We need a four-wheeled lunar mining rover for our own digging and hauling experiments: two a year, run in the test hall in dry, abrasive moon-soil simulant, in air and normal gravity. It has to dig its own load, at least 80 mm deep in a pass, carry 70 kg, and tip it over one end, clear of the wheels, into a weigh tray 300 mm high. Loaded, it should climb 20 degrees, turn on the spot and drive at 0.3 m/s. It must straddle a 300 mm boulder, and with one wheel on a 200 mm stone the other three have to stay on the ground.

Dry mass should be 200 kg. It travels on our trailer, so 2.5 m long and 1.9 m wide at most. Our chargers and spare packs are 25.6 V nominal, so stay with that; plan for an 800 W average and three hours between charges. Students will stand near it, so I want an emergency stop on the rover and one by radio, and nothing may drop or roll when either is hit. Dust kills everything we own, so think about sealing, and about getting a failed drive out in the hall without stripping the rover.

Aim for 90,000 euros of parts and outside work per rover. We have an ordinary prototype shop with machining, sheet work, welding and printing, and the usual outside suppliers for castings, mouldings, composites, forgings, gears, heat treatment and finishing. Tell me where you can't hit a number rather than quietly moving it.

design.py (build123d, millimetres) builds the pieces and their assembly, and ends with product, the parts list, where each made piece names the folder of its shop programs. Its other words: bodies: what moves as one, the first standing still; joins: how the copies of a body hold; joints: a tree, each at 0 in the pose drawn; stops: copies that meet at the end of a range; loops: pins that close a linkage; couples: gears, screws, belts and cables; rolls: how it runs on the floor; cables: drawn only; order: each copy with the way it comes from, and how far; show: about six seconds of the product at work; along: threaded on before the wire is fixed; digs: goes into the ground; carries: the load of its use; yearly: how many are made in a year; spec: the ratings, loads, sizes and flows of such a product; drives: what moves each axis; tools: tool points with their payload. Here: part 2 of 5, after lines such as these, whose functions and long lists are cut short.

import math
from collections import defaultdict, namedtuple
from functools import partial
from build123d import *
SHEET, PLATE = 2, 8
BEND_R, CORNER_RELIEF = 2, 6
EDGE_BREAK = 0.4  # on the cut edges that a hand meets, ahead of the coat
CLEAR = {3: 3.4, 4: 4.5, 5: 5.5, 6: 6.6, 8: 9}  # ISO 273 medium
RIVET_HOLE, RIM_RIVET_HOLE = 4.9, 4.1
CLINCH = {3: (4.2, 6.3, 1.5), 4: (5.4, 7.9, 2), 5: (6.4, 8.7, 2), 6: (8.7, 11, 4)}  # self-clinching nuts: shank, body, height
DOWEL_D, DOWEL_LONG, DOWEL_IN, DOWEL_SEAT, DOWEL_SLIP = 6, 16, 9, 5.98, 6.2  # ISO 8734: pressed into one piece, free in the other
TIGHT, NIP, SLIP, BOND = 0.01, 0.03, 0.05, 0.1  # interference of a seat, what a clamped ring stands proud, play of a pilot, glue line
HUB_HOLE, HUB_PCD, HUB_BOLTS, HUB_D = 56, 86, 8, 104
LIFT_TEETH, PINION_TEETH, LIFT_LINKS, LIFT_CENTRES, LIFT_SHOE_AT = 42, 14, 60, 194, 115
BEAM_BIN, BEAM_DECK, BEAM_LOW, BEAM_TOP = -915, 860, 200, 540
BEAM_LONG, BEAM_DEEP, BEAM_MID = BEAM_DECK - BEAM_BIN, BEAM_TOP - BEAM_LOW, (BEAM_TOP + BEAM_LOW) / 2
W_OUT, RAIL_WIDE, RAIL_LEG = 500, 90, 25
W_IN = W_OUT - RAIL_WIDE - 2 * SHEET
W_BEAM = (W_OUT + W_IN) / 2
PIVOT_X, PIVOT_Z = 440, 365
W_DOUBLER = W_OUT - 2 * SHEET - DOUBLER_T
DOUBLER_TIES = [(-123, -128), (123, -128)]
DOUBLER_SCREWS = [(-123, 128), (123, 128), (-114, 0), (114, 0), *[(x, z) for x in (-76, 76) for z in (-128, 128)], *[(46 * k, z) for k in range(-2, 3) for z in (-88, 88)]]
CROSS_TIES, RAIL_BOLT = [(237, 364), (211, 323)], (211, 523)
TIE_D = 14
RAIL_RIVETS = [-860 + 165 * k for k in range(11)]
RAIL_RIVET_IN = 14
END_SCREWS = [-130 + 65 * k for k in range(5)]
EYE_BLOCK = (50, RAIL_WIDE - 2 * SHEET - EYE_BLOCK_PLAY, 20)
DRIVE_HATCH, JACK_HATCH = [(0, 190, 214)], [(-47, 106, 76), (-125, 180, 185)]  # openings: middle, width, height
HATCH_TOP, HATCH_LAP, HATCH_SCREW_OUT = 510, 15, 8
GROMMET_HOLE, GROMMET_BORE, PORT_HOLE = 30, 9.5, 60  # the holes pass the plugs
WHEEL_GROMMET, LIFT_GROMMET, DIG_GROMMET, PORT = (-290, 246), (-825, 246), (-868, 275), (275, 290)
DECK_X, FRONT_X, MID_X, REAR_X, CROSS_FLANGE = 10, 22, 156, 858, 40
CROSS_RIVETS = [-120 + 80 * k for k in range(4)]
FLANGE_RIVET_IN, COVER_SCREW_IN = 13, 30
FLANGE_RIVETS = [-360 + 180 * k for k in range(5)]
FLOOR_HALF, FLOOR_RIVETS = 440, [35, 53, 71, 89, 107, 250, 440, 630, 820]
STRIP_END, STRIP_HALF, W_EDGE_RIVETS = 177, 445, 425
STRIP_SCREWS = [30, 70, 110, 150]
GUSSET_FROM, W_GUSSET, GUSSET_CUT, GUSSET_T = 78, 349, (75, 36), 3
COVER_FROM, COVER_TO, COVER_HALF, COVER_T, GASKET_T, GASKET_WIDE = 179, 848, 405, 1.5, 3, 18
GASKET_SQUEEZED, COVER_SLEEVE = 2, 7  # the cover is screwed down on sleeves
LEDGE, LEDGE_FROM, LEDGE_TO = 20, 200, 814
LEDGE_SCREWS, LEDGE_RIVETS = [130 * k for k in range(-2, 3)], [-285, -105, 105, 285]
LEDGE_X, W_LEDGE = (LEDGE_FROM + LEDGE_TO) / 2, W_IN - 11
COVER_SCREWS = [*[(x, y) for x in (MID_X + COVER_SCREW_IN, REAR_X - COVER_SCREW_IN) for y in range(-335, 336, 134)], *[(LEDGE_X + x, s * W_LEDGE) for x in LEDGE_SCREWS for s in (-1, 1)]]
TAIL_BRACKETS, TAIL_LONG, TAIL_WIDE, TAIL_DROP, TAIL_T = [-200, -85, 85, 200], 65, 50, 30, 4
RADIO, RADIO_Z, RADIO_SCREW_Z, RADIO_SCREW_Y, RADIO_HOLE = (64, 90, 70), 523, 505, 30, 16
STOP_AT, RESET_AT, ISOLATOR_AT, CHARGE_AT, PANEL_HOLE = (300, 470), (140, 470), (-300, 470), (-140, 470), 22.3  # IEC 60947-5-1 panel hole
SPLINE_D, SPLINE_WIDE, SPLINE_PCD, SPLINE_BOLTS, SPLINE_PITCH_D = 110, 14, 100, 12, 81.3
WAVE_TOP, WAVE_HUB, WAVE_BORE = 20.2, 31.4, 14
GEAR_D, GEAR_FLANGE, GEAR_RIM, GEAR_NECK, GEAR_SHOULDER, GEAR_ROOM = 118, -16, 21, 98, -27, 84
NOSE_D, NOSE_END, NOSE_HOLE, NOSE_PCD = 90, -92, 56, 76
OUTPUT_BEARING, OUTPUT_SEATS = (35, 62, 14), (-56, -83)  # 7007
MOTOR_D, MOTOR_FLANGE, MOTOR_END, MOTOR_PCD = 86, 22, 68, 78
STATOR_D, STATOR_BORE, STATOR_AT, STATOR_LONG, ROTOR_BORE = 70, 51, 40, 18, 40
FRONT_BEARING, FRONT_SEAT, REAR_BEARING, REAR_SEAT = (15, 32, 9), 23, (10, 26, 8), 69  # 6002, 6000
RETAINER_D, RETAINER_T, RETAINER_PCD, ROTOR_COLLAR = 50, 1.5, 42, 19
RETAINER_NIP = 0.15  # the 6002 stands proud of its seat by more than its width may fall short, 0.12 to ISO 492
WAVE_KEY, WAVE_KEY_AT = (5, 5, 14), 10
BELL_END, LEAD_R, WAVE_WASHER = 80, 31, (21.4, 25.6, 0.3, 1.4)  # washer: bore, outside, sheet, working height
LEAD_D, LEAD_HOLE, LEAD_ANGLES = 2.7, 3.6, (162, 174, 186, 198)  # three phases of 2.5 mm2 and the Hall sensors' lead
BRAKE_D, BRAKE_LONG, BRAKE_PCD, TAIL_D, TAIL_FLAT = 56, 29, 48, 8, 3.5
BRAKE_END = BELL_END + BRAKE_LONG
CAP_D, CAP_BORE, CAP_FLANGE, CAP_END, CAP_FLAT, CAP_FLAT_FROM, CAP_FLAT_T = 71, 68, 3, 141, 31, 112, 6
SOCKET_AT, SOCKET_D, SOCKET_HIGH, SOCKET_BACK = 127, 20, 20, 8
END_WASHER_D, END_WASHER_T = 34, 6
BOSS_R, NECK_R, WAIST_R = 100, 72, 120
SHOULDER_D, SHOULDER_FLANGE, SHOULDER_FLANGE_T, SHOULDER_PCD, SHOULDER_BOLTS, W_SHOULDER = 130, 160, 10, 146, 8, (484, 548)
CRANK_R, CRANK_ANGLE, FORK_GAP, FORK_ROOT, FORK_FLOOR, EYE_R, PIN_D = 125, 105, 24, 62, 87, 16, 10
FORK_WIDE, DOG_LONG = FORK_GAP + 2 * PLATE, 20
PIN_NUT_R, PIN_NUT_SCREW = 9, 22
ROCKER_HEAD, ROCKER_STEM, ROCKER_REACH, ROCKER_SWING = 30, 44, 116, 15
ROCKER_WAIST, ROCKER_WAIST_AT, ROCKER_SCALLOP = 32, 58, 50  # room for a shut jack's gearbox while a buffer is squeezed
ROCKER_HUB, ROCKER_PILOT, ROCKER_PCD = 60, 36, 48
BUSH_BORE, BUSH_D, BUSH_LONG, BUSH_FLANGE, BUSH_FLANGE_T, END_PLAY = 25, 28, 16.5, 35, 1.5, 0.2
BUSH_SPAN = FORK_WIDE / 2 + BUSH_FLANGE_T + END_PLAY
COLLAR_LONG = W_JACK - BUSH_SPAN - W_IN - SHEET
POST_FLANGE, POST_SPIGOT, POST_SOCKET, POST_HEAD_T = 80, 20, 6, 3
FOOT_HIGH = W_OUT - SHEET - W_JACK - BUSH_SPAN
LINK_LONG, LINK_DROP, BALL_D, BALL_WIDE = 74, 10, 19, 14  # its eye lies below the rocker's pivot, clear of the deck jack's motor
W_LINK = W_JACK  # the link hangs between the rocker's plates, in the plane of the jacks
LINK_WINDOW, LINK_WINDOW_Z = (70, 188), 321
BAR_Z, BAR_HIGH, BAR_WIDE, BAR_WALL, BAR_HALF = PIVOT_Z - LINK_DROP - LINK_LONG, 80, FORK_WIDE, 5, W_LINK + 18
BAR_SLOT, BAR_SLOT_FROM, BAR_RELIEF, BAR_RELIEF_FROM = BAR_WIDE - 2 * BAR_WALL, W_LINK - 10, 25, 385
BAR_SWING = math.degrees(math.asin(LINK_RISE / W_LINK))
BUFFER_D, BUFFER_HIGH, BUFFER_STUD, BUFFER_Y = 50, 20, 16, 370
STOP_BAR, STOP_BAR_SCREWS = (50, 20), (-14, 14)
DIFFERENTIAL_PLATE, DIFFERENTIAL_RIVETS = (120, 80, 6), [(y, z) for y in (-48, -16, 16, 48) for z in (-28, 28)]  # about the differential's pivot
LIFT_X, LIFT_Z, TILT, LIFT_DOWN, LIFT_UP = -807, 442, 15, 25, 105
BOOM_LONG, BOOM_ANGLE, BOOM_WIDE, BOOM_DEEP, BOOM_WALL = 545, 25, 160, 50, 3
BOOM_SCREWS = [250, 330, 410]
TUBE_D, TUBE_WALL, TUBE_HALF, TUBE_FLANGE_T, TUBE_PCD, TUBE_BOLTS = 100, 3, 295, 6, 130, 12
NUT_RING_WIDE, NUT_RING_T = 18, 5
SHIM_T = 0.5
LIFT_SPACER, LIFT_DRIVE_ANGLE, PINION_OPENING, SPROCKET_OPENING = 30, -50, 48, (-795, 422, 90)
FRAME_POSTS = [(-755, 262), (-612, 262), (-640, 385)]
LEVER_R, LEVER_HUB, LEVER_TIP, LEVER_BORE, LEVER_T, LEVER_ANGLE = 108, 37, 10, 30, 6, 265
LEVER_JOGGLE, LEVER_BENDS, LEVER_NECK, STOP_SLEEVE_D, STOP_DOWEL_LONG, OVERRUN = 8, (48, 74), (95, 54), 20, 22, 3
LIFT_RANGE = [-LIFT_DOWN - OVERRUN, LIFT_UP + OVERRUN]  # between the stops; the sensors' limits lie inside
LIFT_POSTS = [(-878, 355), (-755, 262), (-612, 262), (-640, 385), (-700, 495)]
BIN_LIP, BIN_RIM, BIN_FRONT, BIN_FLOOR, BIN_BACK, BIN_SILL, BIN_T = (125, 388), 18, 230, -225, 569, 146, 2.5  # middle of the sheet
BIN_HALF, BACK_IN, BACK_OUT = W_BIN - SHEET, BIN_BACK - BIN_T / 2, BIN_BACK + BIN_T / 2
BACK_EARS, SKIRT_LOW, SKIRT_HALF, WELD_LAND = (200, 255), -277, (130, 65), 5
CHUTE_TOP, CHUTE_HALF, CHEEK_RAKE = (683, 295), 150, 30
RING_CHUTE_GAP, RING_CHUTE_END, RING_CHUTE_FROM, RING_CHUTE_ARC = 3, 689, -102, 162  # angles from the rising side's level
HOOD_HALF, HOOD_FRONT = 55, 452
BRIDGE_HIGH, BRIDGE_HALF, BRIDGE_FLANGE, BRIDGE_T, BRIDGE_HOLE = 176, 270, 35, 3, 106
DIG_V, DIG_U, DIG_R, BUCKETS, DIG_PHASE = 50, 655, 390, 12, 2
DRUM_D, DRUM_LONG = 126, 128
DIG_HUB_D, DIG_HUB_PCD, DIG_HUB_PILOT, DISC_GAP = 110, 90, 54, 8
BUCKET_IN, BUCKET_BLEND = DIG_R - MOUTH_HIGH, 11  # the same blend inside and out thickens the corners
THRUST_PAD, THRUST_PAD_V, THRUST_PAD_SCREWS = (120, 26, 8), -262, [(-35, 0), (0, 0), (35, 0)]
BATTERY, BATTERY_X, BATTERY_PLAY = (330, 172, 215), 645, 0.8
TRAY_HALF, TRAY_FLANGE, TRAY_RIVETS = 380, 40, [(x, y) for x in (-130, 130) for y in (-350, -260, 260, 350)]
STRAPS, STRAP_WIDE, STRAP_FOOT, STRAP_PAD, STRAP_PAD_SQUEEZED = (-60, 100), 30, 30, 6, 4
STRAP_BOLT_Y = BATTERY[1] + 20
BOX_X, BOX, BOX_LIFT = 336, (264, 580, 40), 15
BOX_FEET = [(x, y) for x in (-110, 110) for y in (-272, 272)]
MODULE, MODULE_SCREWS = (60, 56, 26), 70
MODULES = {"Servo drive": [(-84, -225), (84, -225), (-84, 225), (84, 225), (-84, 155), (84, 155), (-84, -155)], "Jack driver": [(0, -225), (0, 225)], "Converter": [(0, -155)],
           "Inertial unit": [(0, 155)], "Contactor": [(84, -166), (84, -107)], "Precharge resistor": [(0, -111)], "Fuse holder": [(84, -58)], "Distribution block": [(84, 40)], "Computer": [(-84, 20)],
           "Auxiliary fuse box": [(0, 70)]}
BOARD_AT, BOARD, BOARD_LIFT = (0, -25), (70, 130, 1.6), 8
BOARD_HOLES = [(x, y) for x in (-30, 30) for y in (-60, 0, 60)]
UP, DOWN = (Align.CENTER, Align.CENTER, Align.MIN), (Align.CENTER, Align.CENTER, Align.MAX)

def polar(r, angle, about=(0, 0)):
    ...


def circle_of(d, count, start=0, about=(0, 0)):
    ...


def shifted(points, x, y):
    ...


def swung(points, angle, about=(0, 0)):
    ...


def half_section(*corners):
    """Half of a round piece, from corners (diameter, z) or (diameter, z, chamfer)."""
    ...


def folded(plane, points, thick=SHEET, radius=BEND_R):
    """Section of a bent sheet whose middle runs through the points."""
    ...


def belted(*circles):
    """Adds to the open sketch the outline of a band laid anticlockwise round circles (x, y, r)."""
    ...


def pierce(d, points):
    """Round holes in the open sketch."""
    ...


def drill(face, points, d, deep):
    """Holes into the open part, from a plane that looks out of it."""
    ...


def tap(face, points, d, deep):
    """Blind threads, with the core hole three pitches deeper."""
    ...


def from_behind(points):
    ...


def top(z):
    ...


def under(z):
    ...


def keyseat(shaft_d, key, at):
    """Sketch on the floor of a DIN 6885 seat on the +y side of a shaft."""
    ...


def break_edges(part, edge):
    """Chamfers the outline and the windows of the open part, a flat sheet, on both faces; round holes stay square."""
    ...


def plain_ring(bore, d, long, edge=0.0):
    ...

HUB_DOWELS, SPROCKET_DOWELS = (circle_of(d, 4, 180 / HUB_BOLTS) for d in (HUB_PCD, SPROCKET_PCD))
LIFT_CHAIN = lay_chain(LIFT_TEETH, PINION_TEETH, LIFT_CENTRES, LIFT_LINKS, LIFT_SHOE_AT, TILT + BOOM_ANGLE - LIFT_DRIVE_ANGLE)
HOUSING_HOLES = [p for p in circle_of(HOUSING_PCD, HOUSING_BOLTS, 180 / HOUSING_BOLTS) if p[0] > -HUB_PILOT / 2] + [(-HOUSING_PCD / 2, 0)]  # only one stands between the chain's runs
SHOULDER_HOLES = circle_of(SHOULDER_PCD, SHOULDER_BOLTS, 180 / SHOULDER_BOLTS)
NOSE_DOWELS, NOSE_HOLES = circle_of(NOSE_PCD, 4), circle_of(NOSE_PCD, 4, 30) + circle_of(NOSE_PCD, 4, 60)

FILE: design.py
def make_bearing_spacer():
    """Takes the end screw's pull between the inner rings; faced to suit the housing's rib."""
    return plain_ring(OUTPUT_BEARING[0] + BOND, 42, OUTPUT_SEATS[0] - OUTPUT_SEATS[1] - OUTPUT_BEARING[2], 0.5)


def make_motor_housing():
    seat, wide = FRONT_BEARING[1] - TIGHT, FRONT_BEARING[2] - RETAINER_NIP
    flange, bore = SPLINE_D - 2 * SLIP, STATOR_D + SLIP
    with BuildPart() as housing:
        revolve(half_section((GEAR_ROOM, SPLINE_WIDE), (flange, SPLINE_WIDE, 0.5), (flange, MOTOR_FLANGE, 0.5), (MOTOR_D, MOTOR_FLANGE), (MOTOR_D, MOTOR_END, 0.5), (bore, MOTOR_END, 0.5), (bore, STATOR_AT),
                             (STATOR_D - 3, STATOR_AT), (STATOR_D - 3, FRONT_SEAT + wide), (seat, FRONT_SEAT + wide, 0.5), (seat, FRONT_SEAT), (seat - 4, FRONT_SEAT), (seat - 4, FRONT_SEAT - 2),
                             (36, FRONT_SEAT - 2), (36, SPLINE_WIDE + 1.5), (GEAR_ROOM, SPLINE_WIDE + 1.5)), Axis.Z)
        drill(top(MOTOR_FLANGE), circle_of(SPLINE_PCD, SPLINE_BOLTS), CLEAR[5], MOTOR_FLANGE - SPLINE_WIDE)
        tap(top(MOTOR_END), circle_of(MOTOR_PCD, 4, 45), 3, 7)
        tap(top(FRONT_SEAT + wide), circle_of(RETAINER_PCD, 3), 3, 8)
    return housing.part


def make_bearing_retainer():
    """Clamps the front bearing's outer ring, which takes the wave generator's thrust both ways."""
    with BuildPart() as retainer:
        with BuildSketch():
            Circle(RETAINER_D / 2)
            pierce(FRONT_BEARING[1] - 4, [(0, 0)])
            pierce(CLEAR[3], circle_of(RETAINER_PCD, 3))
        extrude(amount=RETAINER_T)
    return retainer.part


def make_rotor_spacer():
    """The wave generator's screw clamps the front bearing's inner ring through it."""
    return plain_ring(FRONT_BEARING[0] + BOND, ROTOR_COLLAR, FRONT_SEAT - WAVE_TOP, 0.3)


def make_rotor_shaft():
    front, rear, plug, rotor, tail = FRONT_BEARING[0] + TIGHT, REAR_BEARING[0] + TIGHT, WAVE_BORE - 0.02, ROTOR_BORE - 0.04, TAIL_D - 0.03
    shoulder, stack_end = FRONT_SEAT + FRONT_BEARING[2], STATOR_AT + STATOR_LONG
    with BuildPart() as shaft:
        revolve(half_section((0, 0.3), (plug, 0.3, 0.5), (plug, WAVE_TOP + 0.5), (front, WAVE_TOP + 0.5, 0.3), (front, shoulder), (ROTOR_COLLAR, shoulder), (ROTOR_COLLAR, STATOR_AT - 2),
                             (44, STATOR_AT - 2, 0.3), (44, STATOR_AT), (rotor, STATOR_AT), (rotor, stack_end, 0.5), (13, stack_end), (13, REAR_SEAT), (rear, REAR_SEAT),
                             (rear, BELL_END - 2, 0.4), (tail, BELL_END - 2), (tail, BRAKE_END, 0.3), (0, BRAKE_END)), Axis.Z)
        tap(under(0.3), [(0, 0)], 4, 10)
        extrude(keyseat(WAVE_BORE, WAVE_KEY, WAVE_KEY_AT), WAVE_KEY[1], mode=Mode.SUBTRACT)
        with Locations((0, TAIL_FLAT, BELL_END)):  # flat for the brake's hub
            Box(TAIL_D, TAIL_D, BRAKE_LONG, align=(Align.CENTER, Align.MIN, Align.MIN), mode=Mode.SUBTRACT)
    return shaft.part


def make_end_bell():
    """The rear bearing slides in its seat, ahead of a wave washer."""
    seat, wide = REAR_BEARING[1] + 0.02, REAR_BEARING[2] + WAVE_WASHER[3]
    with BuildPart() as bell:
        revolve(half_section((seat, MOTOR_END - 2, 0.5), (STATOR_D, MOTOR_END - 2, 0.4), (STATOR_D, MOTOR_END), (MOTOR_D, MOTOR_END, 0.5), (MOTOR_D, BELL_END, 0.5), (seat - 4, BELL_END, 0.5),
                             (seat - 4, REAR_SEAT + wide), (seat, REAR_SEAT + wide)), Axis.Z)
        drill(top(BELL_END), circle_of(MOTOR_PCD, 4, 45), CLEAR[3], BELL_END - MOTOR_END)
        drill(top(BELL_END), circle_of(BRAKE_PCD, 3, 60), 3, 14)
        drill(top(BELL_END), [polar(LEAD_R, angle) for angle in LEAD_ANGLES], LEAD_HOLE, 14)
    return bell.part


def cap_blank():
    with BuildPart() as blank:
        revolve(half_section((CAP_BORE, BELL_END, 0.5), (MOTOR_D, BELL_END, 0.5), (MOTOR_D, BELL_END + CAP_FLANGE, 0.5), (CAP_D, BELL_END + CAP_FLANGE), (CAP_D, CAP_END, 1), (0, CAP_END), (0, BRAKE_END + 1),
                             (CAP_BORE, BRAKE_END + 1)), Axis.Z)
    return blank.part


def wiring_room():
    """Behind the brake; it leaves a thick wall for the socket's thread."""
    with BuildSketch(top(BRAKE_END)) as room:
        Circle(CAP_BORE / 2 - 0.5)
        with Locations((CAP_FLAT - CAP_FLAT_T, 0)):
            Rectangle(CAP_D, CAP_D, align=(Align.MIN, Align.CENTER), mode=Mode.SUBTRACT)
        fillet(room.vertices(), 9)
    return room.sketch


SOCKET_FACE = Plane((CAP_FLAT, 0, SOCKET_AT), (0, 1, 0), (1, 0, 0))


def make_motor_cap():
    blank = cap_blank()
    with BuildPart() as cap:
        add(blank)
        extrude(wiring_room(), CAP_END - CAP_FLANGE - BRAKE_END, mode=Mode.SUBTRACT)
        with Locations(SOCKET_FACE.location):
            Box(CAP_D, 2 * (SOCKET_AT - CAP_FLAT_FROM), CAP_FLAT_T, align=UP, mode=Mode.SUBTRACT)
        drill(SOCKET_FACE, [(0, 0)], SOCKET_D, CAP_FLAT_T)  # M20 x 1.5
        drill(top(BELL_END + CAP_FLANGE), circle_of(MOTOR_PCD, 4, 45), CLEAR[3], CAP_FLANGE)
    return cap.part


def make_end_washer():
    return plain_ring(CLEAR[8], END_WASHER_D, END_WASHER_T)


# ======== Suspension
def fork_slot():
    with BuildSketch(Plane.XZ) as slot:
        with Locations((FORK_FLOOR, 0)):
            RectangleRounded(CRANK_R + 2 * EYE_R - FORK_FLOOR, FORK_GAP, 7.5, align=(Align.MIN, Align.MAX))
    return slot.sketch


def make_crank():
    """z = 0 is the face that lies on the motor housing's flange; the dog at the fork's root turns the gear housing."""
    with BuildPart() as crank:
        with BuildSketch():
            belted((0, 0, GEAR_D / 2 + 1), (CRANK_R, 0, EYE_R))
            pierce(MOTOR_D + 2 * BOND, [(0, 0)])
            pierce(CLEAR[5], circle_of(SPLINE_PCD, SPLINE_BOLTS, CRANK_ANGLE))
        extrude(amount=PLATE)
        with BuildSketch():
            with Locations((FORK_ROOT, 0)):
                Rectangle(CRANK_R - FORK_ROOT, 2 * EYE_R, align=(Align.MIN, Align.CENTER))
            with Locations((CRANK_R, 0)):
                Circle(EYE_R)
        extrude(amount=PLATE - FORK_WIDE)
        with BuildSketch():
            Rectangle(FORK_ROOT, 2 * EYE_R, align=(Align.MIN, Align.CENTER))
            pierce(SPLINE_D + 0.6, [(0, 0)])
        extrude(amount=-DOG_LONG)
        extrude(fork_slot(), EYE_R + 1, both=True, mode=Mode.SUBTRACT)
        drill(top(PLATE), [(CRANK_R, 0)], PIN_D, FORK_WIDE)
        drill(under(PLATE - FORK_WIDE), [(CRANK_R - PIN_NUT_SCREW, 0)], 5, PLATE)
    return crank.part


def make_pin_nut():
    """Screwed to the blind side of a fork on the bench, so that the pin goes in from the open side alone."""
    with BuildPart() as nut:
        with BuildSketch():
            belted((0, 0, PIN_NUT_R), (PIN_NUT_SCREW, 0, PIN_NUT_R - 2))
            pierce(8, [(0, 0)])
            pierce(CLEAR[5], [(PIN_NUT_SCREW, 0)])
        extrude(amount=PLATE)
    return nut.part


ROCKER_PINS = [(-ROCKER_HEAD, CRANK_R), (ROCKER_HEAD, CRANK_R), (ROCKER_REACH, -LINK_DROP)]
ROCKER_NUTS = list(zip(ROCKER_PINS, (0, 180, 180)))
ROCKER_SCREWS = circle_of(ROCKER_PCD, 4, 45)


def make_rocker_plate():
    with BuildPart() as plate:
        with BuildSketch() as outline:
            belted((0, 0, ROCKER_HUB / 2 + 2), (*ROCKER_PINS[-1], EYE_R - 2))
            Rectangle(ROCKER_STEM, CRANK_R, align=(Align.CENTER, Align.MIN))
            with Locations((0, CRANK_R)):
                SlotCenterToCenter(2 * ROCKER_HEAD, 2 * EYE_R - 4)
            fillet([v for v in outline.vertices() if abs(abs(v.X) - ROCKER_STEM / 2) < 0.01], 6)
            pierce(ROCKER_SCALLOP, circle_of(ROCKER_WAIST + ROCKER_SCALLOP, 2, about=(0, ROCKER_WAIST_AT)))
            pierce(ROCKER_PILOT + 0.3, [(0, 0)])
            pierce(CLEAR[5], ROCKER_SCREWS)
            pierce(PIN_D, ROCKER_PINS)
            pierce(5, [polar(PIN_NUT_SCREW, angle, pin) for pin, angle in ROCKER_NUTS])
        extrude(amount=PLATE)
    return plate.part


def make_rocker_hub():
    end, cheek = FORK_WIDE / 2, FORK_GAP / 2
    with BuildPart() as hub:
        revolve(half_section((BUSH_D, -end, 0.5), (ROCKER_PILOT, -end, 0.5), (ROCKER_PILOT, -cheek), (ROCKER_HUB, -cheek, 0.5), (ROCKER_HUB, cheek, 0.5), (ROCKER_PILOT, cheek), (ROCKER_PILOT, end, 0.5), (BUSH_D, end, 0.5)), Axis.Z)
        drill(top(cheek), ROCKER_SCREWS, 5, FORK_GAP)
    return hub.part


def journal(shoulder):
    """Corners of the end of a post that carries two bushes and a collar, and stands in a sheet and the plate behind it."""
    end, d = shoulder + 2 * BUSH_SPAN + COLLAR_LONG, BUSH_BORE - SLIP
    tip = end + SHEET + DIFFERENTIAL_PLATE[2] - 0.2
    return (ROCKER_PILOT, shoulder, 0.5), (d, shoulder), (d, end, 0.5), (POST_SPIGOT, end), (POST_SPIGOT, tip, 0.4), (0, tip)


def make_rocker_foot():
    """z = 0 is bonded to the outer skin. Its spigot stands flush in a hole there, which places it and takes the shear"""
    floor = FOOT_HIGH - POST_SOCKET
    with BuildPart() as foot:
        revolve(half_section((0, -SHEET), (POST_SPIGOT, -SHEET, 0.3), (POST_SPIGOT, 0), (POST_FLANGE, 0, 0.5), (POST_FLANGE, 3), (ROCKER_PILOT, 8), (ROCKER_PILOT, FOOT_HIGH, 0.5), (BUSH_BORE, FOOT_HIGH, 0.5),
                             (BUSH_BORE, floor), (0, floor)), Axis.Z)
        tap(top(floor), [(0, 0)], 8, 15)
    return foot.part


def make_rocker_post():
    """Goes in through the inner skin, on which z = 0 lies; drawn out, it frees the rocker."""
    d, end = BUSH_BORE - SLIP, COLLAR_LONG + SHEET + 2 * BUSH_SPAN + POST_SOCKET
    with BuildPart() as post:
        revolve(half_section((CLEAR[8], -POST_HEAD_T), (END_WASHER_D, -POST_HEAD_T, 0.5), (END_WASHER_D, 0, 0.5), (d, 0), (d, end, 0.8), (CLEAR[8], end)), Axis.Z)
    return post.part


def make_differential_shaft():
    """z = 0 lies on the front cross beam."""
    end = journal(ROCKER_REACH - FRONT_X - SHEET - BUSH_SPAN)
    with BuildPart() as shaft:
        revolve(half_section((0, 0.2 - SHEET), (POST_SPIGOT, 0.2 - SHEET, 0.4), (POST_SPIGOT, 0), (ROCKER_PILOT, 0, 0.5), *end), Axis.Z)
        tap(top(end[-1][1]), [(0, 0)], 8, 16)
        tap(under(0.2 - SHEET), [(0, 0)], 8, 16)
    return shaft.part


def make_pivot_collar():
    return plain_ring(BUSH_BORE, END_WASHER_D, COLLAR_LONG, 0.5)


def make_differential_hub():
    return plain_ring(BUSH_D, ROCKER_PILOT - BOND, FORK_WIDE, 0.5)


def make_differential_bar():
    """Lies along x, with its pivot along z."""
    with BuildPart() as bar:
        with BuildSketch(Plane.YZ):
            Rectangle(BAR_HIGH, BAR_WIDE)
            Rectangle(BAR_HIGH - 2 * BAR_WALL, BAR_WIDE - 2 * BAR_WALL, mode=Mode.SUBTRACT)
        extrude(amount=BAR_HALF, both=True)
        drill(top(BAR_WIDE / 2), [(0, 0)], ROCKER_PILOT, BAR_WIDE)
        drill(top(BAR_WIDE / 2), [(-W_LINK, 0), (W_LINK, 0)], PIN_D, BAR_WIDE)
        with BuildSketch(Plane.XZ.offset(-BAR_HIGH / 2)):  # the links come in through the top
            with Locations((-BAR_HALF, 0), (BAR_HALF, 0)):
                SlotCenterToCenter(2 * (BAR_HALF - BAR_SLOT_FROM), BAR_SLOT)
        extrude(amount=BAR_WALL, mode=Mode.SUBTRACT)
        with Locations(*[(end * BAR_HALF, -BAR_HIGH / 2) for end in (-1, 1)]):  # the low end clears the skin's window while the high end squeezes its buffer
            Box(2 * (BAR_HALF - BAR_RELIEF_FROM), 2 * BAR_RELIEF, BAR_WIDE, mode=Mode.SUBTRACT)
    return bar.part


def make_differential_plate():
    """Lies behind the middle cross beam's web, which is too thin to carry the differential's pivot alone."""
    with BuildPart() as plate:
        with BuildSketch():
            RectangleRounded(*DIFFERENTIAL_PLATE[:2], 8)
            pierce(POST_SPIGOT + 0.3, [(0, 0)])
            pierce(RIVET_HOLE, DIFFERENTIAL_RIVETS)
        extrude(amount=DIFFERENTIAL_PLATE[2])
    return plate.part


def make_stop_bar():
    """Carries a buffer between the webs of two cross beams; the buffer's thread is at the origin."""
    (wide, high), start, end = STOP_BAR, FRONT_X + SHEET - ROCKER_REACH, MID_X - ROCKER_REACH
    with BuildPart() as bar:
        with Locations((start, 0, 0)):
            Box(end - start, wide, high, align=(Align.MIN, Align.CENTER, Align.CENTER))
        Hole(10 / 2)
        for x, way in ((start, -1), (end, 1)):
            tap(Plane((x, 0, 0), (0, 1, 0), (way, 0, 0)), [(y, 0) for y in STOP_BAR_SCREWS], 8, 16)
    return bar.part


# ======== Side beams
SHOULDERS = [(-PIVOT_X, PIVOT_Z), (PIVOT_X, PIVOT_Z)]
LIFT_DRIVE = polar(LIFT_CENTRES, LIFT_DRIVE_ANGLE, (LIFT_X, LIFT_Z))
LEVER_LEAD = math.degrees(math.acos((LEVER_HUB - LEVER_TIP) / LEVER_R) - math.acos((LEVER_HUB + STOP_SLEEVE_D / 2) / LEVER_R))  # from the lever's middle to a post that it touches
STOP_POSTS = [polar(LEVER_R, LEVER_ANGLE + limit + math.copysign(LEVER_LEAD, limit), (LIFT_X, LIFT_Z)) for limit in LIFT_RANGE]
LIFT_POSTS = [STOP_POSTS[0], *FRAME_POSTS, STOP_POSTS[1]]
TIE_HOLES = [p for s in SHOULDERS for p in shifted(DOUBLER_TIES, *s)]
RAIL_RIVET_HOLES = [(x, z) for x in RAIL_RIVETS for z in (BEAM_LOW + RAIL_RIVET_IN, BEAM_TOP - RAIL_RIVET_IN) if x < FRONT_X or (z < BEAM_MID and LEDGE_FROM < x < LEDGE_TO)]
CROSS_RIVET_X = (FRONT_X + CROSS_FLANGE / 2, MID_X + CROSS_FLANGE / 2, REAR_X - COVER_SCREW_IN)
CROSS_RIVET_HOLES = [(x, BEAM_MID + z) for x in CROSS_RIVET_X for z in CROSS_RIVETS]
LEDGE_RIVET_HOLES = [(LEDGE_X + x, BEAM_TOP - RAIL_RIVET_IN) for x in LEDGE_RIVETS]
SENSOR_HOLES = [(LIFT_X - 14, LIFT_Z), (LIFT_X + 14, LIFT_Z)]
LIFT_COVER_SCREW = polar(NECK_R + 20, 138, (LIFT_X, LIFT_Z))
HATCHES = [("Drive hatch", DRIVE_HATCH, -PIVOT_X), ("Drive hatch", DRIVE_HATCH, PIVOT_X), ("Jack hatch", JACK_HATCH, 0)]


def skin_outline():
    with Locations((BEAM_BIN, BEAM_LOW)):
        Rectangle(BEAM_LONG, BEAM_DEEP, align=Align.MIN)


def lift_outline(*hub):
    """hub: the circles at the lift axis's corner."""
    belted(*hub, *[(*p, 12) for p in LIFT_POSTS[:2]], (*LIFT_DRIVE, 56), *[(*p, 12) for p in LIFT_POSTS[2:]])


def hatch_screws(openings):
    """Down both sides of the openings, from their upper edge."""
    spots = []
    for x, wide, high in openings:
        low, rows = high + HATCH_SCREW_OUT, 1 + math.ceil(high / 110)
        spots += [(x + s * (wide / 2 + HATCH_SCREW_OUT), -10 - (low - 10) * k / (rows - 1)) for s in (-1, 1) for k in range(rows)]
    return [p for p in spots if not any(abs(p[0] - x) < wide / 2 and p[1] > -high for x, wide, high in openings)]


def hatch(openings, motor):
    with BuildPart() as cover:
        with BuildSketch():
            for x, wide, high in openings:
                with Locations((x, 4)):
                    RectangleRounded(wide + 2 * HATCH_LAP, high + HATCH_LAP + 4, 6, align=(Align.CENTER, Align.MAX))
            pierce(CLEAR[5], hatch_screws(openings))
            if motor:
                pierce(MOTOR_D + 4, [(0, PIVOT_Z - HATCH_TOP)])
        extrude(amount=SHEET)
    return cover.part


def make_drive_hatch():
    """A wheel's actuator with its crank, and its jack, come out through the opening behind it."""
    return hatch(DRIVE_HATCH, True)


def make_jack_hatch():
    """Both jacks' rear pins lie behind it when the rocker leans to the bin end, and the rocker comes out through it."""
    return hatch(JACK_HATCH, False)


def make_lift_cover():
    """Behind the wheel; the lift's chain, sprockets and hub unit come out through the opening under it"""
    with BuildPart() as cover:
        with BuildSketch():
            lift_outline((LIFT_X, LIFT_Z, NECK_R + 10), (*LIFT_COVER_SCREW, 10), (*SPROCKET_OPENING[:2], SPROCKET_OPENING[2] + 8))
            pierce(CLEAR[6], LIFT_POSTS)
            pierce(CLEAR[5], [LIFT_COVER_SCREW])
            pierce(CLEAR[4], SENSOR_HOLES)
        extrude(amount=SHEET)
    return cover.part


def make_outer_skin(edge=EDGE_BREAK):
    with BuildPart() as skin:
        with BuildSketch(mode=Mode.PRIVATE) as opening:
            belted((LIFT_X, LIFT_Z, NECK_R + 1), SPROCKET_OPENING)
            belted((*LIFT_DRIVE, PINION_OPENING), SPROCKET_OPENING)
        with BuildSketch():
            skin_outline()
            add(opening.sketch, mode=Mode.SUBTRACT)
            pierce(SHOULDER_D + 1, SHOULDERS)
            pierce(POST_SPIGOT + 2 * BOND, [(0, PIVOT_Z)])
            pierce(CLEAR[6], [p for s in SHOULDERS for p in shifted(DOUBLER_SCREWS + SHOULDER_HOLES, *s)] + TIE_HOLES + CROSS_TIES + LIFT_POSTS + [RAIL_BOLT])
            pierce(CLINCH[5][0], [LIFT_COVER_SCREW])
        extrude(amount=SHEET)
        break_edges(skin, edge)
    return skin.part


def make_inner_skin(edge=EDGE_BREAK):
    with BuildPart() as skin:
        with BuildSketch():
            skin_outline()
            for _, openings, x in HATCHES:
                for middle, wide, high in openings:
                    with Locations((x + middle, HATCH_TOP)):
                        RectangleRounded(wide, high, 12, align=(Align.CENTER, Align.MAX), mode=Mode.SUBTRACT)
                pierce(CLINCH[5][0], shifted(hatch_screws(openings), x, HATCH_TOP))
            pierce(NOSE_D + 1, [LIFT_DRIVE])
            pierce(HUB_D + 1, [(LIFT_X, LIFT_Z)])
            pierce(BUSH_BORE + 2 * BOND, [(0, PIVOT_Z)])
            pierce(PORT_HOLE, [PORT])
            pierce(GROMMET_HOLE, [WHEEL_GROMMET, LIFT_GROMMET, DIG_GROMMET])
            pierce(CLEAR[6], TIE_HOLES + CROSS_TIES + LIFT_POSTS)
            pierce(RIVET_HOLE, RAIL_RIVET_HOLES + CROSS_RIVET_HOLES + LEDGE_RIVET_HOLES)
            with Locations((ROCKER_REACH, LINK_WINDOW_Z)):
                RectangleRounded(*LINK_WINDOW, 10, mode=Mode.SUBTRACT)
        extrude(amount=SHEET)
        break_edges(skin, edge)
    return skin.part


def channel(start):
    """The rails' section, with its back on z = 0."""
    with BuildSketch(Plane.YZ.offset(start)) as section:
        Rectangle(RAIL_WIDE, RAIL_LEG, align=(Align.CENTER, Align.MIN))
        with Locations((0, SHEET)):
            Rectangle(RAIL_WIDE - 2 * SHEET, RAIL_LEG, align=(Align.CENTER, Align.MIN), mode=Mode.SUBTRACT)
    return section.sketch


def rail(upper, inboard):
    """inboard: the sign of y on which the inner skin lies."""
    def leg(sign):
        return Plane((0, sign * RAIL_WIDE / 2, 0), (1, 0, 0), (0, sign, 0))

    rivets = [x for x, z in RAIL_RIVET_HOLES + LEDGE_RIVET_HOLES if (z > BEAM_MID) == upper]
    with BuildPart() as bar:
        extrude(channel(BEAM_BIN), BEAM_LONG)
        drill(leg(inboard), [(x, -inboard * RAIL_RIVET_IN) for x in rivets], RIVET_HOLE, SHEET)
        drill(top(SHEET), [(x, inboard * (W_BEAM - W_EDGE_RIVETS)) for x in (STRIP_SCREWS if upper else FLOOR_RIVETS)], CLINCH[5][0] if upper else RIVET_HOLE, SHEET)
        if upper:
            drill(top(SHEET), [(-PIVOT_X, 0), (PIVOT_X, 0)], 11, SHEET)
            drill(leg(-inboard), [(RAIL_BOLT[0], inboard * (BEAM_TOP - RAIL_BOLT[1]))], CLINCH[6][0], SHEET)
    return bar.part


def make_near_top_rail():
    return rail(True, -1)


def make_far_top_rail():
    return rail(True, 1)


def make_near_bottom_rail():
    return rail(False, 1)


def make_far_bottom_rail():
    return rail(False, -1)


RIB_HALF = BEAM_DEEP / 2 - RAIL_LEG - 0.5


def make_end_rib():
    with BuildPart() as rib:
        extrude(channel(-RIB_HALF), 2 * RIB_HALF)
        drill(top(SHEET), [(x, 0) for x in END_SCREWS], CLINCH[5][0], SHEET)
    return rib.part


def make_end_plate():
    with BuildPart() as plate:
        with BuildSketch():
            RectangleRounded(BEAM_DEEP, W_OUT - W_IN, 2)
            pierce(CLEAR[5], [(x, 0) for x in END_SCREWS])
        extrude(amount=SHEET)
    return plate.part


def make_eye_block():
    with BuildPart() as block:
        Box(*EYE_BLOCK, align=DOWN)
        Hole(10 / 2)
    return block.part


def tie(long):
    with BuildPart() as post:
        revolve(half_section((0, 0), (TIE_D, 0, 0.5), (TIE_D, long, 0.5), (0, long)), Axis.Z)
        tap(top(long), [(0, 0)], 6, 13)
        tap(under(0), [(0, 0)], 6, 13)
    return post.part


def make_shoulder_tie():
    return tie(W_DOUBLER - W_IN - SHEET)


def make_cross_tie():
    return tie(RAIL_WIDE)


def make_lift_post():
    return tie(RAIL_WIDE - LIFT_SPACER - PLATE)


def make_lift_plate():
    with BuildPart() as plate:
        with BuildSketch():
            lift_outline((LIFT_X, LIFT_Z, NECK_R))
            pierce(HUB_D + 0.4, [(LIFT_X, LIFT_Z)])
            pierce(NOSE_HOLE, [LIFT_DRIVE])
            pierce(DOWEL_SLIP, shifted(NOSE_DOWELS, *LIFT_DRIVE))
            pierce(64, [(-775, 332), (-688, 400)])  # lightening holes
            pierce(6, shifted(HOUSING_HOLES, LIFT_X, LIFT_Z) + swung(LIFT_CHAIN.screws, LIFT_DRIVE_ANGLE, (LIFT_X, LIFT_Z)))
            pierce(CLEAR[6], LIFT_POSTS + shifted(NOSE_HOLES, *LIFT_DRIVE))
        extrude(amount=PLATE)
    return plate.part


# ======== Cross beams, floor and deck
def pan(long, wide, high):
    """Adds to the open part a sheet on z = 0 with four flanges bent up."""
    for plane, across, along in ((Plane.XZ, long, wide), (Plane.YZ, wide, long)):
        edge = (across - SHEET) / 2
        extrude(folded(plane, [(-edge, high), (-edge, SHEET / 2), (edge, SHEET / 2), (edge, high)]), along / 2 - CORNER_RELIEF, both=True)


def cross_beam(side_rivet_in, web_holes, strip, cover):
    """Lies across along x, y up; strip and cover: what its top flange carries."""
    upper, lower = (Plane((0, s * BEAM_DEEP / 2, 0), (-s, 0, 0), (0, s, 0)) for s in (1, -1))
    with BuildPart() as beam:
        pan(2 * W_IN, BEAM_DEEP, CROSS_FLANGE)
        for s in (-1, 1):
            drill(Plane((s * W_IN, 0, 0), (0, s, 0), (s, 0, 0)), [(z, side_rivet_in) for z in CROSS_RIVETS], RIVET_HOLE, SHEET)
        drill(lower, [(y, FLANGE_RIVET_IN) for y in FLANGE_RIVETS], RIVET_HOLE, SHEET)
        if strip:
            drill(upper, [(y, FLANGE_RIVET_IN) for y in FLANGE_RIVETS], CLINCH[5][0], SHEET)
        if cover:
            drill(upper, [(y, COVER_SCREW_IN) for x, y in COVER_SCREWS if x < LEDGE_FROM], CLINCH[4][0], SHEET)
        for d, points in web_holes:
            drill(top(SHEET), shifted(points, 0, -BEAM_MID), d, SHEET)
    return beam.part


BUFFER_SEAT = BAR_HIGH / 2 + BUFFER_HIGH  # over the differential's pivot, square to the bar at the end of its swing
STOP_BAR_HOLES = [p for s in (-1, 1) for p in swung([(s * BUFFER_Y + y, BUFFER_SEAT + STOP_BAR[1] / 2) for y in STOP_BAR_SCREWS], s * BAR_SWING, (0, BAR_Z))]
DIFFERENTIAL_HOLES = [(POST_SPIGOT + 0.3, [(0, BAR_Z)]), (CLEAR[8], STOP_BAR_HOLES)]


def make_front_cross_beam():
    return cross_beam(CROSS_FLANGE / 2, DIFFERENTIAL_HOLES, True, False)


def make_middle_cross_beam():
    return cross_beam(CROSS_FLANGE / 2, [*DIFFERENTIAL_HOLES, (RIVET_HOLE, shifted(DIFFERENTIAL_RIVETS, 0, BAR_Z))], True, True)


TAIL_RIVETS = [(y + s * TAIL_WIDE / 4, BEAM_TOP - TAIL_DROP) for y in TAIL_BRACKETS for s in (-1, 1)]


def make_rear_cross_beam():
    radio = [(s * RADIO_SCREW_Y, RADIO_SCREW_Z) for s in (-1, 1)]
    return cross_beam(COVER_SCREW_IN, [(PANEL_HOLE, [STOP_AT, RESET_AT, ISOLATOR_AT, CHARGE_AT]), (CLEAR[4], radio), (RADIO_HOLE, [(0, RADIO_SCREW_Z)]), (RIVET_HOLE, TAIL_RIVETS)], False, True)


def make_tail_bracket():
    """A fixing for equipment; z = 0 is the top of the cross beam."""
    with BuildPart() as bracket:
        extrude(folded(Plane.XZ, [(TAIL_T / 2, -TAIL_DROP - 25), (TAIL_T / 2, -TAIL_T / 2), (TAIL_LONG, -TAIL_T / 2)], TAIL_T, TAIL_T), TAIL_WIDE / 2, both=True)
        fillet(bracket.edges().filter_by(Axis.Z).group_by(Axis.X)[-1], 12)
        drill(Plane.YZ.offset(TAIL_T), [(s * TAIL_WIDE / 4, -TAIL_DROP) for s in (-1, 1)], RIVET_HOLE, TAIL_T)
        drill(top(0), [(TAIL_LONG - 20, 0)], CLEAR[8], TAIL_T)
    return bracket.part


FLOOR_RIVET_HOLES = [*[(x, y) for x in (FRONT_X + FLANGE_RIVET_IN, MID_X + FLANGE_RIVET_IN, REAR_X - FLANGE_RIVET_IN) for y in FLANGE_RIVETS], *[(x, s * W_EDGE_RIVETS) for x in FLOOR_RIVETS for s in (-1, 1)]]
STRIP_HOLES = [*[(x + FLANGE_RIVET_IN, y) for x in (FRONT_X, MID_X) for y in FLANGE_RIVETS], *[(x, s * W_EDGE_RIVETS) for x in STRIP_SCREWS for s in (-1, 1)]]
STRAP_BOLTS = [(x, s * STRAP_BOLT_Y) for x in STRAPS for s in (-1, 1)]
GUSSET_HOLES = [(x, y) for x, y in STRIP_HOLES if x > GUSSET_FROM and abs(y) > W_GUSSET]


def make_floor():
    with BuildPart() as floor:
        with BuildSketch():
            with Locations((FRONT_X, 0)):
                RectangleRounded(REAR_X - FRONT_X, 2 * FLOOR_HALF, 6, align=(Align.MIN, Align.CENTER))
            pierce(RIVET_HOLE, FLOOR_RIVET_HOLES + shifted(TRAY_RIVETS, BATTERY_X, 0))
            pierce(CLEAR[6], shifted(STRAP_BOLTS, BATTERY_X, 0))
            pierce(CLEAR[4], shifted(BOX_FEET, BOX_X, 0))
        extrude(amount=SHEET)
    return floor.part


def make_deck_strip():
    with BuildPart() as strip:
        with BuildSketch():
            with Locations((DECK_X, 0)):
                RectangleRounded(STRIP_END - DECK_X, 2 * STRIP_HALF, 6, align=(Align.MIN, Align.CENTER))
            pierce(CLEAR[5], STRIP_HOLES)
        extrude(amount=SHEET)
    return strip.part

def make_deck_gusset():
    """Ties the middle cross beam to a top rail, over the deck strip."""
    with BuildPart() as gusset:
        with BuildSketch() as outline:
            Polygon((GUSSET_FROM + GUSSET_CUT[0], W_GUSSET), (STRIP_END, W_GUSSET), (STRIP_END, STRIP_HALF), (GUSSET_FROM, STRIP_HALF), (GUSSET_FROM, W_GUSSET + GUSSET_CUT[1]), align=None)
            fillet(outline.vertices(), 6)
            pierce(CLEAR[5], [(x, y) for x, y in GUSSET_HOLES if y > 0])
        extrude(amount=GUSSET_T)
    return gusset.part


def deck_outline(hole):
    with Locations((COVER_FROM, 0)):
        RectangleRounded(COVER_TO - COVER_FROM, 2 * COVER_HALF, 10, align=(Align.MIN, Align.CENTER))
    pierce(hole, COVER_SCREWS)


def make_deck_cover():
    with BuildPart() as cover:
        with BuildSketch():
            deck_outline(CLEAR[4])
        extrude(amount=COVER_T)
    return cover.part


def make_deck_gasket():
    """Drawn free; the cover squeezes it by a third."""
    with BuildPart() as gasket:
        with BuildSketch():
            deck_outline(COVER_SLEEVE)
            with Locations((LEDGE_X, 0)):
                RectangleRounded(REAR_X - MID_X - 2 * CROSS_FLANGE, 2 * (COVER_HALF - GASKET_WIDE), 6, mode=Mode.SUBTRACT)
        extrude(amount=GASKET_T)
    return gasket.part


def make_deck_ledge():
    """An angle with its corner on the x axis; the leg along y lies on the skin."""
    with BuildPart() as ledge:
        with BuildSketch(Plane.YZ):
            Rectangle(RAIL_LEG, SHEET, align=Align.MIN)
            Rectangle(SHEET, LEDGE, align=Align.MIN)
        extrude(amount=(LEDGE_TO - LEDGE_FROM) / 2, both=True)
        drill(top(SHEET), [(x - LEDGE_X, RAIL_RIVET_IN) for x, _ in LEDGE_RIVET_HOLES], RIVET_HOLE, SHEET)
        drill(Plane.XZ, [(x, W_IN - W_LEDGE) for x in LEDGE_SCREWS], CLINCH[4][0], SHEET)
    return ledge.part


def make_dust_ring():
    return plain_ring(MOTOR_D, MOTOR_D + 30, GASKET_T)


def make_battery_tray():
    edge = (BATTERY[0] + BATTERY_PLAY + SHEET) / 2
    with BuildPart() as tray:
        extrude(folded(Plane.XZ, [(-edge, TRAY_FLANGE), (-edge, SHEET / 2), (edge, SHEET / 2), (edge, TRAY_FLANGE)]), TRAY_HALF, both=True)
        drill(top(SHEET), TRAY_RIVETS, RIVET_HOLE, SHEET)
        drill(top(SHEET), STRAP_BOLTS, CLEAR[6], SHEET)
    return tray.part


def make_battery_strap():
    side, high = BATTERY[1] + (BATTERY_PLAY + SHEET) / 2, BATTERY[2] + STRAP_PAD_SQUEEZED + SHEET / 2
    with BuildPart() as strap:
        extrude(folded(Plane.YZ, [(-side - STRAP_FOOT, SHEET / 2), (-side, SHEET / 2), (-side, high), (side, high), (side, SHEET / 2), (side + STRAP_FOOT, SHEET / 2)]), STRAP_WIDE / 2, both=True)
        drill(top(SHEET), [(0, -STRAP_BOLT_Y), (0, STRAP_BOLT_Y)], CLEAR[6], SHEET)
    return strap.part


def make_strap_pad():
    """Drawn free; the strap squeezes it by a third."""
    with BuildPart() as pad:
        Box(STRAP_WIDE - 2, 2 * BATTERY[1] - 20, STRAP_PAD, align=UP)
    return pad.part


MODULE_HOLES = [(x + s * MODULE_SCREWS / 2, y) for spots in MODULES.values() for x, y in spots for s in (-1, 1)]


def make_electronics_box():
    with BuildPart() as box:
        pan(*BOX)
        drill(top(SHEET), BOX_FEET, CLEAR[4], SHEET)
        drill(top(SHEET), MODULE_HOLES, CLINCH[4][0], SHEET)
        drill(top(SHEET), shifted(BOARD_HOLES, *BOARD_AT), CLINCH[3][0], SHEET)
    return box.part


def make_stop_board():
    with BuildPart() as board:
        with BuildSketch():
            Rectangle(*BOARD[:2])
            pierce(3.2, BOARD_HOLES)
        extrude(amount=BOARD[2])
    return board.part


# ======== Digging module
BOOM_HEAD = polar(BOOM_LONG, BOOM_ANGLE)
TUBE_HOLES, TUBE_DOWELS = circle_of(TUBE_PCD, TUBE_BOLTS), circle_of(TUBE_PCD, 4, 45)  # the lower two take dowels, on a left or a right arm
DISC_DOWELS = circle_of(DIG_HUB_PCD, 2, 90)


def make_bin_arm():
    """A rectangular tube with its ends cut round; z = 0 is the face toward the bin."""
    with BuildPart() as arm:
        with BuildSketch():
            with Locations((BOOM_LONG / 2, 0)):
                SlotCenterToCenter(BOOM_LONG, BOOM_WIDE)
        extrude(amount=BOOM_DEEP)
        with Locations((BOOM_LONG / 2, 0, BOOM_DEEP / 2)):
            Box(2 * BOOM_LONG, BOOM_WIDE - 2 * BOOM_WALL, BOOM_DEEP - 2 * BOOM_WALL, mode=Mode.SUBTRACT)
        drill(top(BOOM_WALL), TUBE_HOLES + shifted(TUBE_HOLES, BOOM_LONG, 0), CLEAR[5], BOOM_WALL)
        drill(top(BOOM_WALL), TUBE_DOWELS + shifted(TUBE_DOWELS, BOOM_LONG, 0), DOWEL_SLIP, BOOM_WALL)
        drill(top(BOOM_WALL), [(x, 0) for x in BOOM_SCREWS], CLEAR[5], BOOM_WALL)
        drill(top(BOOM_WALL), [(0, 0)], TUBE_D, BOOM_WALL)  # lets a driver at the axle's screws
        drill(top(BOOM_DEEP), [(0, 0)], HUB_HOLE, BOOM_WALL)
        drill(top(BOOM_DEEP), circle_of(HUB_PCD, HUB_BOLTS), CLEAR[6], BOOM_WALL)
        drill(top(BOOM_DEEP), from_behind(HUB_DOWELS), DOWEL_SLIP, BOOM_WALL)
    return arm.part


def make_nut_strip():
    with BuildPart() as strip:
        with BuildSketch():
            with Locations((BOOM_SCREWS[1], 0)):
                SlotCenterToCenter(BOOM_SCREWS[2] - BOOM_SCREWS[0], NUT_RING_WIDE)
            pierce(5, [(x, 0) for x in BOOM_SCREWS])
        extrude(amount=NUT_RING_T)
    return strip.part


def make_nut_ring():
    with BuildPart() as ring:
        with BuildSketch():
            Circle((TUBE_PCD + NUT_RING_WIDE) / 2)
            pierce(TUBE_PCD - NUT_RING_WIDE, [(0, 0)])
            pierce(5, TUBE_HOLES)
            pierce(DOWEL_SEAT, TUBE_DOWELS)
        extrude(amount=NUT_RING_T)
    return ring.part


def make_cross_tube():
    return plain_ring(TUBE_D - 2 * TUBE_WALL, TUBE_D, 2 * TUBE_HALF)


def flange_outline():
    """Its two open slots drop on to an arm's dowels, from +x."""
    Circle(BOOM_WIDE / 2 - 2)
    pierce(TUBE_D + 0.3, [(0, 0)])
    pierce(CLEAR[5], TUBE_HOLES)
    with Locations(*shifted(TUBE_DOWELS[1:3], -TUBE_D / 4, 0)):
        SlotCenterToCenter(TUBE_D / 2, DOWEL_SLIP, mode=Mode.SUBTRACT)


def make_tube_flange():
    with BuildPart() as flange:
        with BuildSketch():
            flange_outline()
        extrude(amount=TUBE_FLANGE_T)
    return flange.part


def make_tube_shim():
    """Picked from 0.3 to 1 thick, to fill the play with which a tube drops in between the arms"""
    with BuildPart() as shim:
        with BuildSketch():
            flange_outline()
        extrude(amount=SHIM_T)
    return shim.part


def make_bin_shell(edge=EDGE_BREAK):
    """Rim, front wall and floor in one sheet; x is u and y is v."""
    with BuildPart() as shell:
        extrude(folded(Plane.XY, [polar(BIN_RIM, 180 - TILT, BIN_LIP), BIN_LIP, (BIN_FRONT, BIN_FLOOR), (BACK_IN, BIN_FLOOR)], BIN_T, BIN_T), BIN_HALF, both=True)
        with Locations((HOOD_FRONT - BIN_T, BIN_FLOOR)):  # the motor's hood opens downward
            Box(BIN_BACK, 2 * BIN_T, 2 * HOOD_HALF + BIN_T, align=(Align.MIN, Align.CENTER, Align.CENTER), mode=Mode.SUBTRACT)
        if edge:  # the rim's end is the only edge that isn't welded
            chamfer(shell.edges().filter_by(Axis.Z).sort_by(Axis.X)[:2], edge)
    return shell.part


def make_bin_back(edge=EDGE_BREAK):
    """The back wall, with the chute bent out of it and a skirt for the thrust pad; x is u and y is v"""
    ear, foot, root = CHUTE_HALF + BIN_T, BIN_FLOOR - WELD_LAND, BIN_SILL - CORNER_RELIEF
    half = [(SKIRT_HALF[1], SKIRT_LOW), (SKIRT_HALF[0], foot), (BIN_HALF, foot), (BIN_HALF, BACK_EARS[0]), (ear + 65, BACK_EARS[1]), (ear, BACK_EARS[1]), (ear, root)]
    with BuildPart() as back:
        with BuildSketch(Plane.ZY.offset(-BACK_OUT)):
            Polygon(*half, *[(-y, v) for y, v in reversed(half)], align=None)
            pierce(BRIDGE_HOLE, [(0, DIG_V)])
            pierce(CLINCH[6][0], shifted(SHOULDER_HOLES, 0, DIG_V))
            pierce(CLEAR[4], shifted(THRUST_PAD_SCREWS, 0, THRUST_PAD_V))
        extrude(amount=BIN_T)
        extrude(folded(Plane.XY, [(BIN_BACK, root), (BIN_BACK, BIN_SILL), CHUTE_TOP], BIN_T, BIN_T), CHUTE_HALF, both=True)
        if edge:  # the edges that aren't welded: skirt, ears and the chute's end
            wall = [e for face in back.faces().filter_by(Axis.X) for e in face.outer_wire().edges()]
            free = [e for e in wall if e.center().Y < BIN_FLOOR or e.center().Y > BACK_EARS[0]]
            chamfer(free + back.edges().filter_by(Axis.Z).sort_by(Axis.Y)[-2:], edge)
    return back.part


RING_CHUTE_R = BUCKET_IN - RING_CHUTE_GAP


def make_chute_cheek():
    """Keeps the soil on the chute; the rising side's one carries the ring chute's end"""
    root, high, end = BIN_SILL - CORNER_RELIEF, DIG_V + math.sqrt((RING_CHUTE_R - BIN_T) ** 2 - (CHUTE_HALF + BIN_T) ** 2), CHUTE_TOP[0] + BIN_T / 2
    with BuildPart() as cheek:
        with BuildSketch():
            Polygon((BACK_IN, root), (BACK_OUT + BIN_T, root), (end, CHUTE_TOP[1] - CORNER_RELIEF), (end, high), (BACK_IN + CHEEK_RAKE, high), (BACK_IN, BACK_EARS[1]), align=None)
        extrude(amount=BIN_T)
    return cheek.part


def make_ring_chute():
    """Stands still inside the buckets, and shuts them from the bottom of the cut until they are over the chute"""
    with BuildPart() as chute:
        with BuildSketch(Plane.XZ):
            with Locations((RING_CHUTE_R, 0)):
                Rectangle(BIN_T, RING_CHUTE_END - BACK_OUT, align=(Align.MAX, Align.MIN))
        revolve(axis=Axis.Z, revolution_arc=RING_CHUTE_ARC)
    return chute.part


def hood_line(half, low):
    """Walls and a gable that sheds the soil, about the bucket wheel's axis."""
    eaves = half * math.tan(math.pi / 8)
    return [(half, low - DIG_V), (half, eaves), (0, eaves + half), (-half, eaves), (-half, low - DIG_V)]


def make_motor_hood(edge=EDGE_BREAK):
    """Keeps the load off the bucket wheel's motor, plug and cable, which stand in open air from below. Its walls run on under the floor and back the thrust pad"""
    long, foot, low = BACK_IN - HOOD_FRONT, BIN_FLOOR - WELD_LAND - DIG_V, SKIRT_LOW - DIG_V
    with BuildPart() as hood:
        extrude(folded(Plane.XY, hood_line(HOOD_HALF, SKIRT_LOW), BIN_T, BIN_T), long, dir=(0, 0, 1))
        with BuildSketch(Plane.YZ):
            Polygon((low, 0), (foot, 0), (low, long - WELD_LAND), align=None)
        extrude(amount=2 * HOOD_HALF, both=True, mode=Mode.SUBTRACT)
        if edge:  # the walls' raked ends under the floor
            chamfer([e for e in hood.edges() if e.center().Y < foot and e.length > 2 * WELD_LAND], edge)
    return hood.part


def make_hood_front():
    with BuildPart() as front:
        with BuildSketch() as outline:
            Polygon(*hood_line(HOOD_HALF + BIN_T / 2, BIN_FLOOR - WELD_LAND), align=None)
            fillet([v for v in outline.vertices() if v.Y > 0], 2 * BIN_T)
        extrude(amount=BIN_T)
    return front.part


def make_thrust_pad():
    """When a stone bends the wheel back by 4, the bucket ring lands here, and the bin's floor takes the rest of the rover's push"""
    with BuildPart() as pad:
        with BuildSketch():
            SlotOverall(*THRUST_PAD[:2])
            pierce(4, THRUST_PAD_SCREWS)
        extrude(amount=THRUST_PAD[2])
    return pad.part


def make_bin_side():
    with BuildPart() as side:
        with BuildSketch():
            belted((*BIN_LIP, WELD_LAND), (BIN_FRONT, BIN_FLOOR, WELD_LAND), (BIN_BACK, BIN_FLOOR, WELD_LAND), (*BOOM_HEAD, BOOM_WIDE / 2))
            pierce(CLEAR[5], circle_of(TUBE_PCD, TUBE_BOLTS, BOOM_ANGLE, BOOM_HEAD) + [polar(x, BOOM_ANGLE) for x in BOOM_SCREWS])
            pierce(DOWEL_SLIP, swung(TUBE_DOWELS[2:], BOOM_ANGLE, BOOM_HEAD))
        extrude(amount=SHEET)
    return side.part


def make_drive_bridge():
    """Stiffens the bin's back wall from outside, where it is no shelf in the soil's way; z = 0 lies on the wall."""
    edge = (BRIDGE_HIGH - BRIDGE_T) / 2
    with BuildPart() as bridge:
        extrude(folded(Plane.XZ, [(-edge, BRIDGE_FLANGE), (-edge, BRIDGE_T / 2), (edge, BRIDGE_T / 2), (edge, BRIDGE_FLANGE)], BRIDGE_T, 4), BRIDGE_HALF, both=True)
        drill(top(BRIDGE_T), [(0, 0)], BRIDGE_HOLE, BRIDGE_T)
        drill(top(BRIDGE_T), SHOULDER_HOLES, CLEAR[6], BRIDGE_T)
    return bridge.part


def make_drive_drum():
    bore = GEAR_D + 2
    with BuildPart() as drum:
        revolve(half_section((bore, 0, 0.8), (SHOULDER_FLANGE, 0, 0.5), (SHOULDER_FLANGE, SHOULDER_FLANGE_T, 0.5), (DRUM_D, SHOULDER_FLANGE_T), (DRUM_D, DRUM_LONG, 2), (NOSE_HOLE, DRUM_LONG, 0.5),
                             (NOSE_HOLE, DRUM_LONG - PLATE, 0.5), (bore, DRUM_LONG - PLATE)), Axis.Z)
        drill(top(SHOULDER_FLANGE_T), SHOULDER_HOLES, CLEAR[6], SHOULDER_FLANGE_T)
        drill(top(DRUM_LONG), NOSE_HOLES, CLEAR[6], PLATE)
        drill(top(DRUM_LONG), NOSE_DOWELS, DOWEL_SLIP, PLATE)
    return drum.part
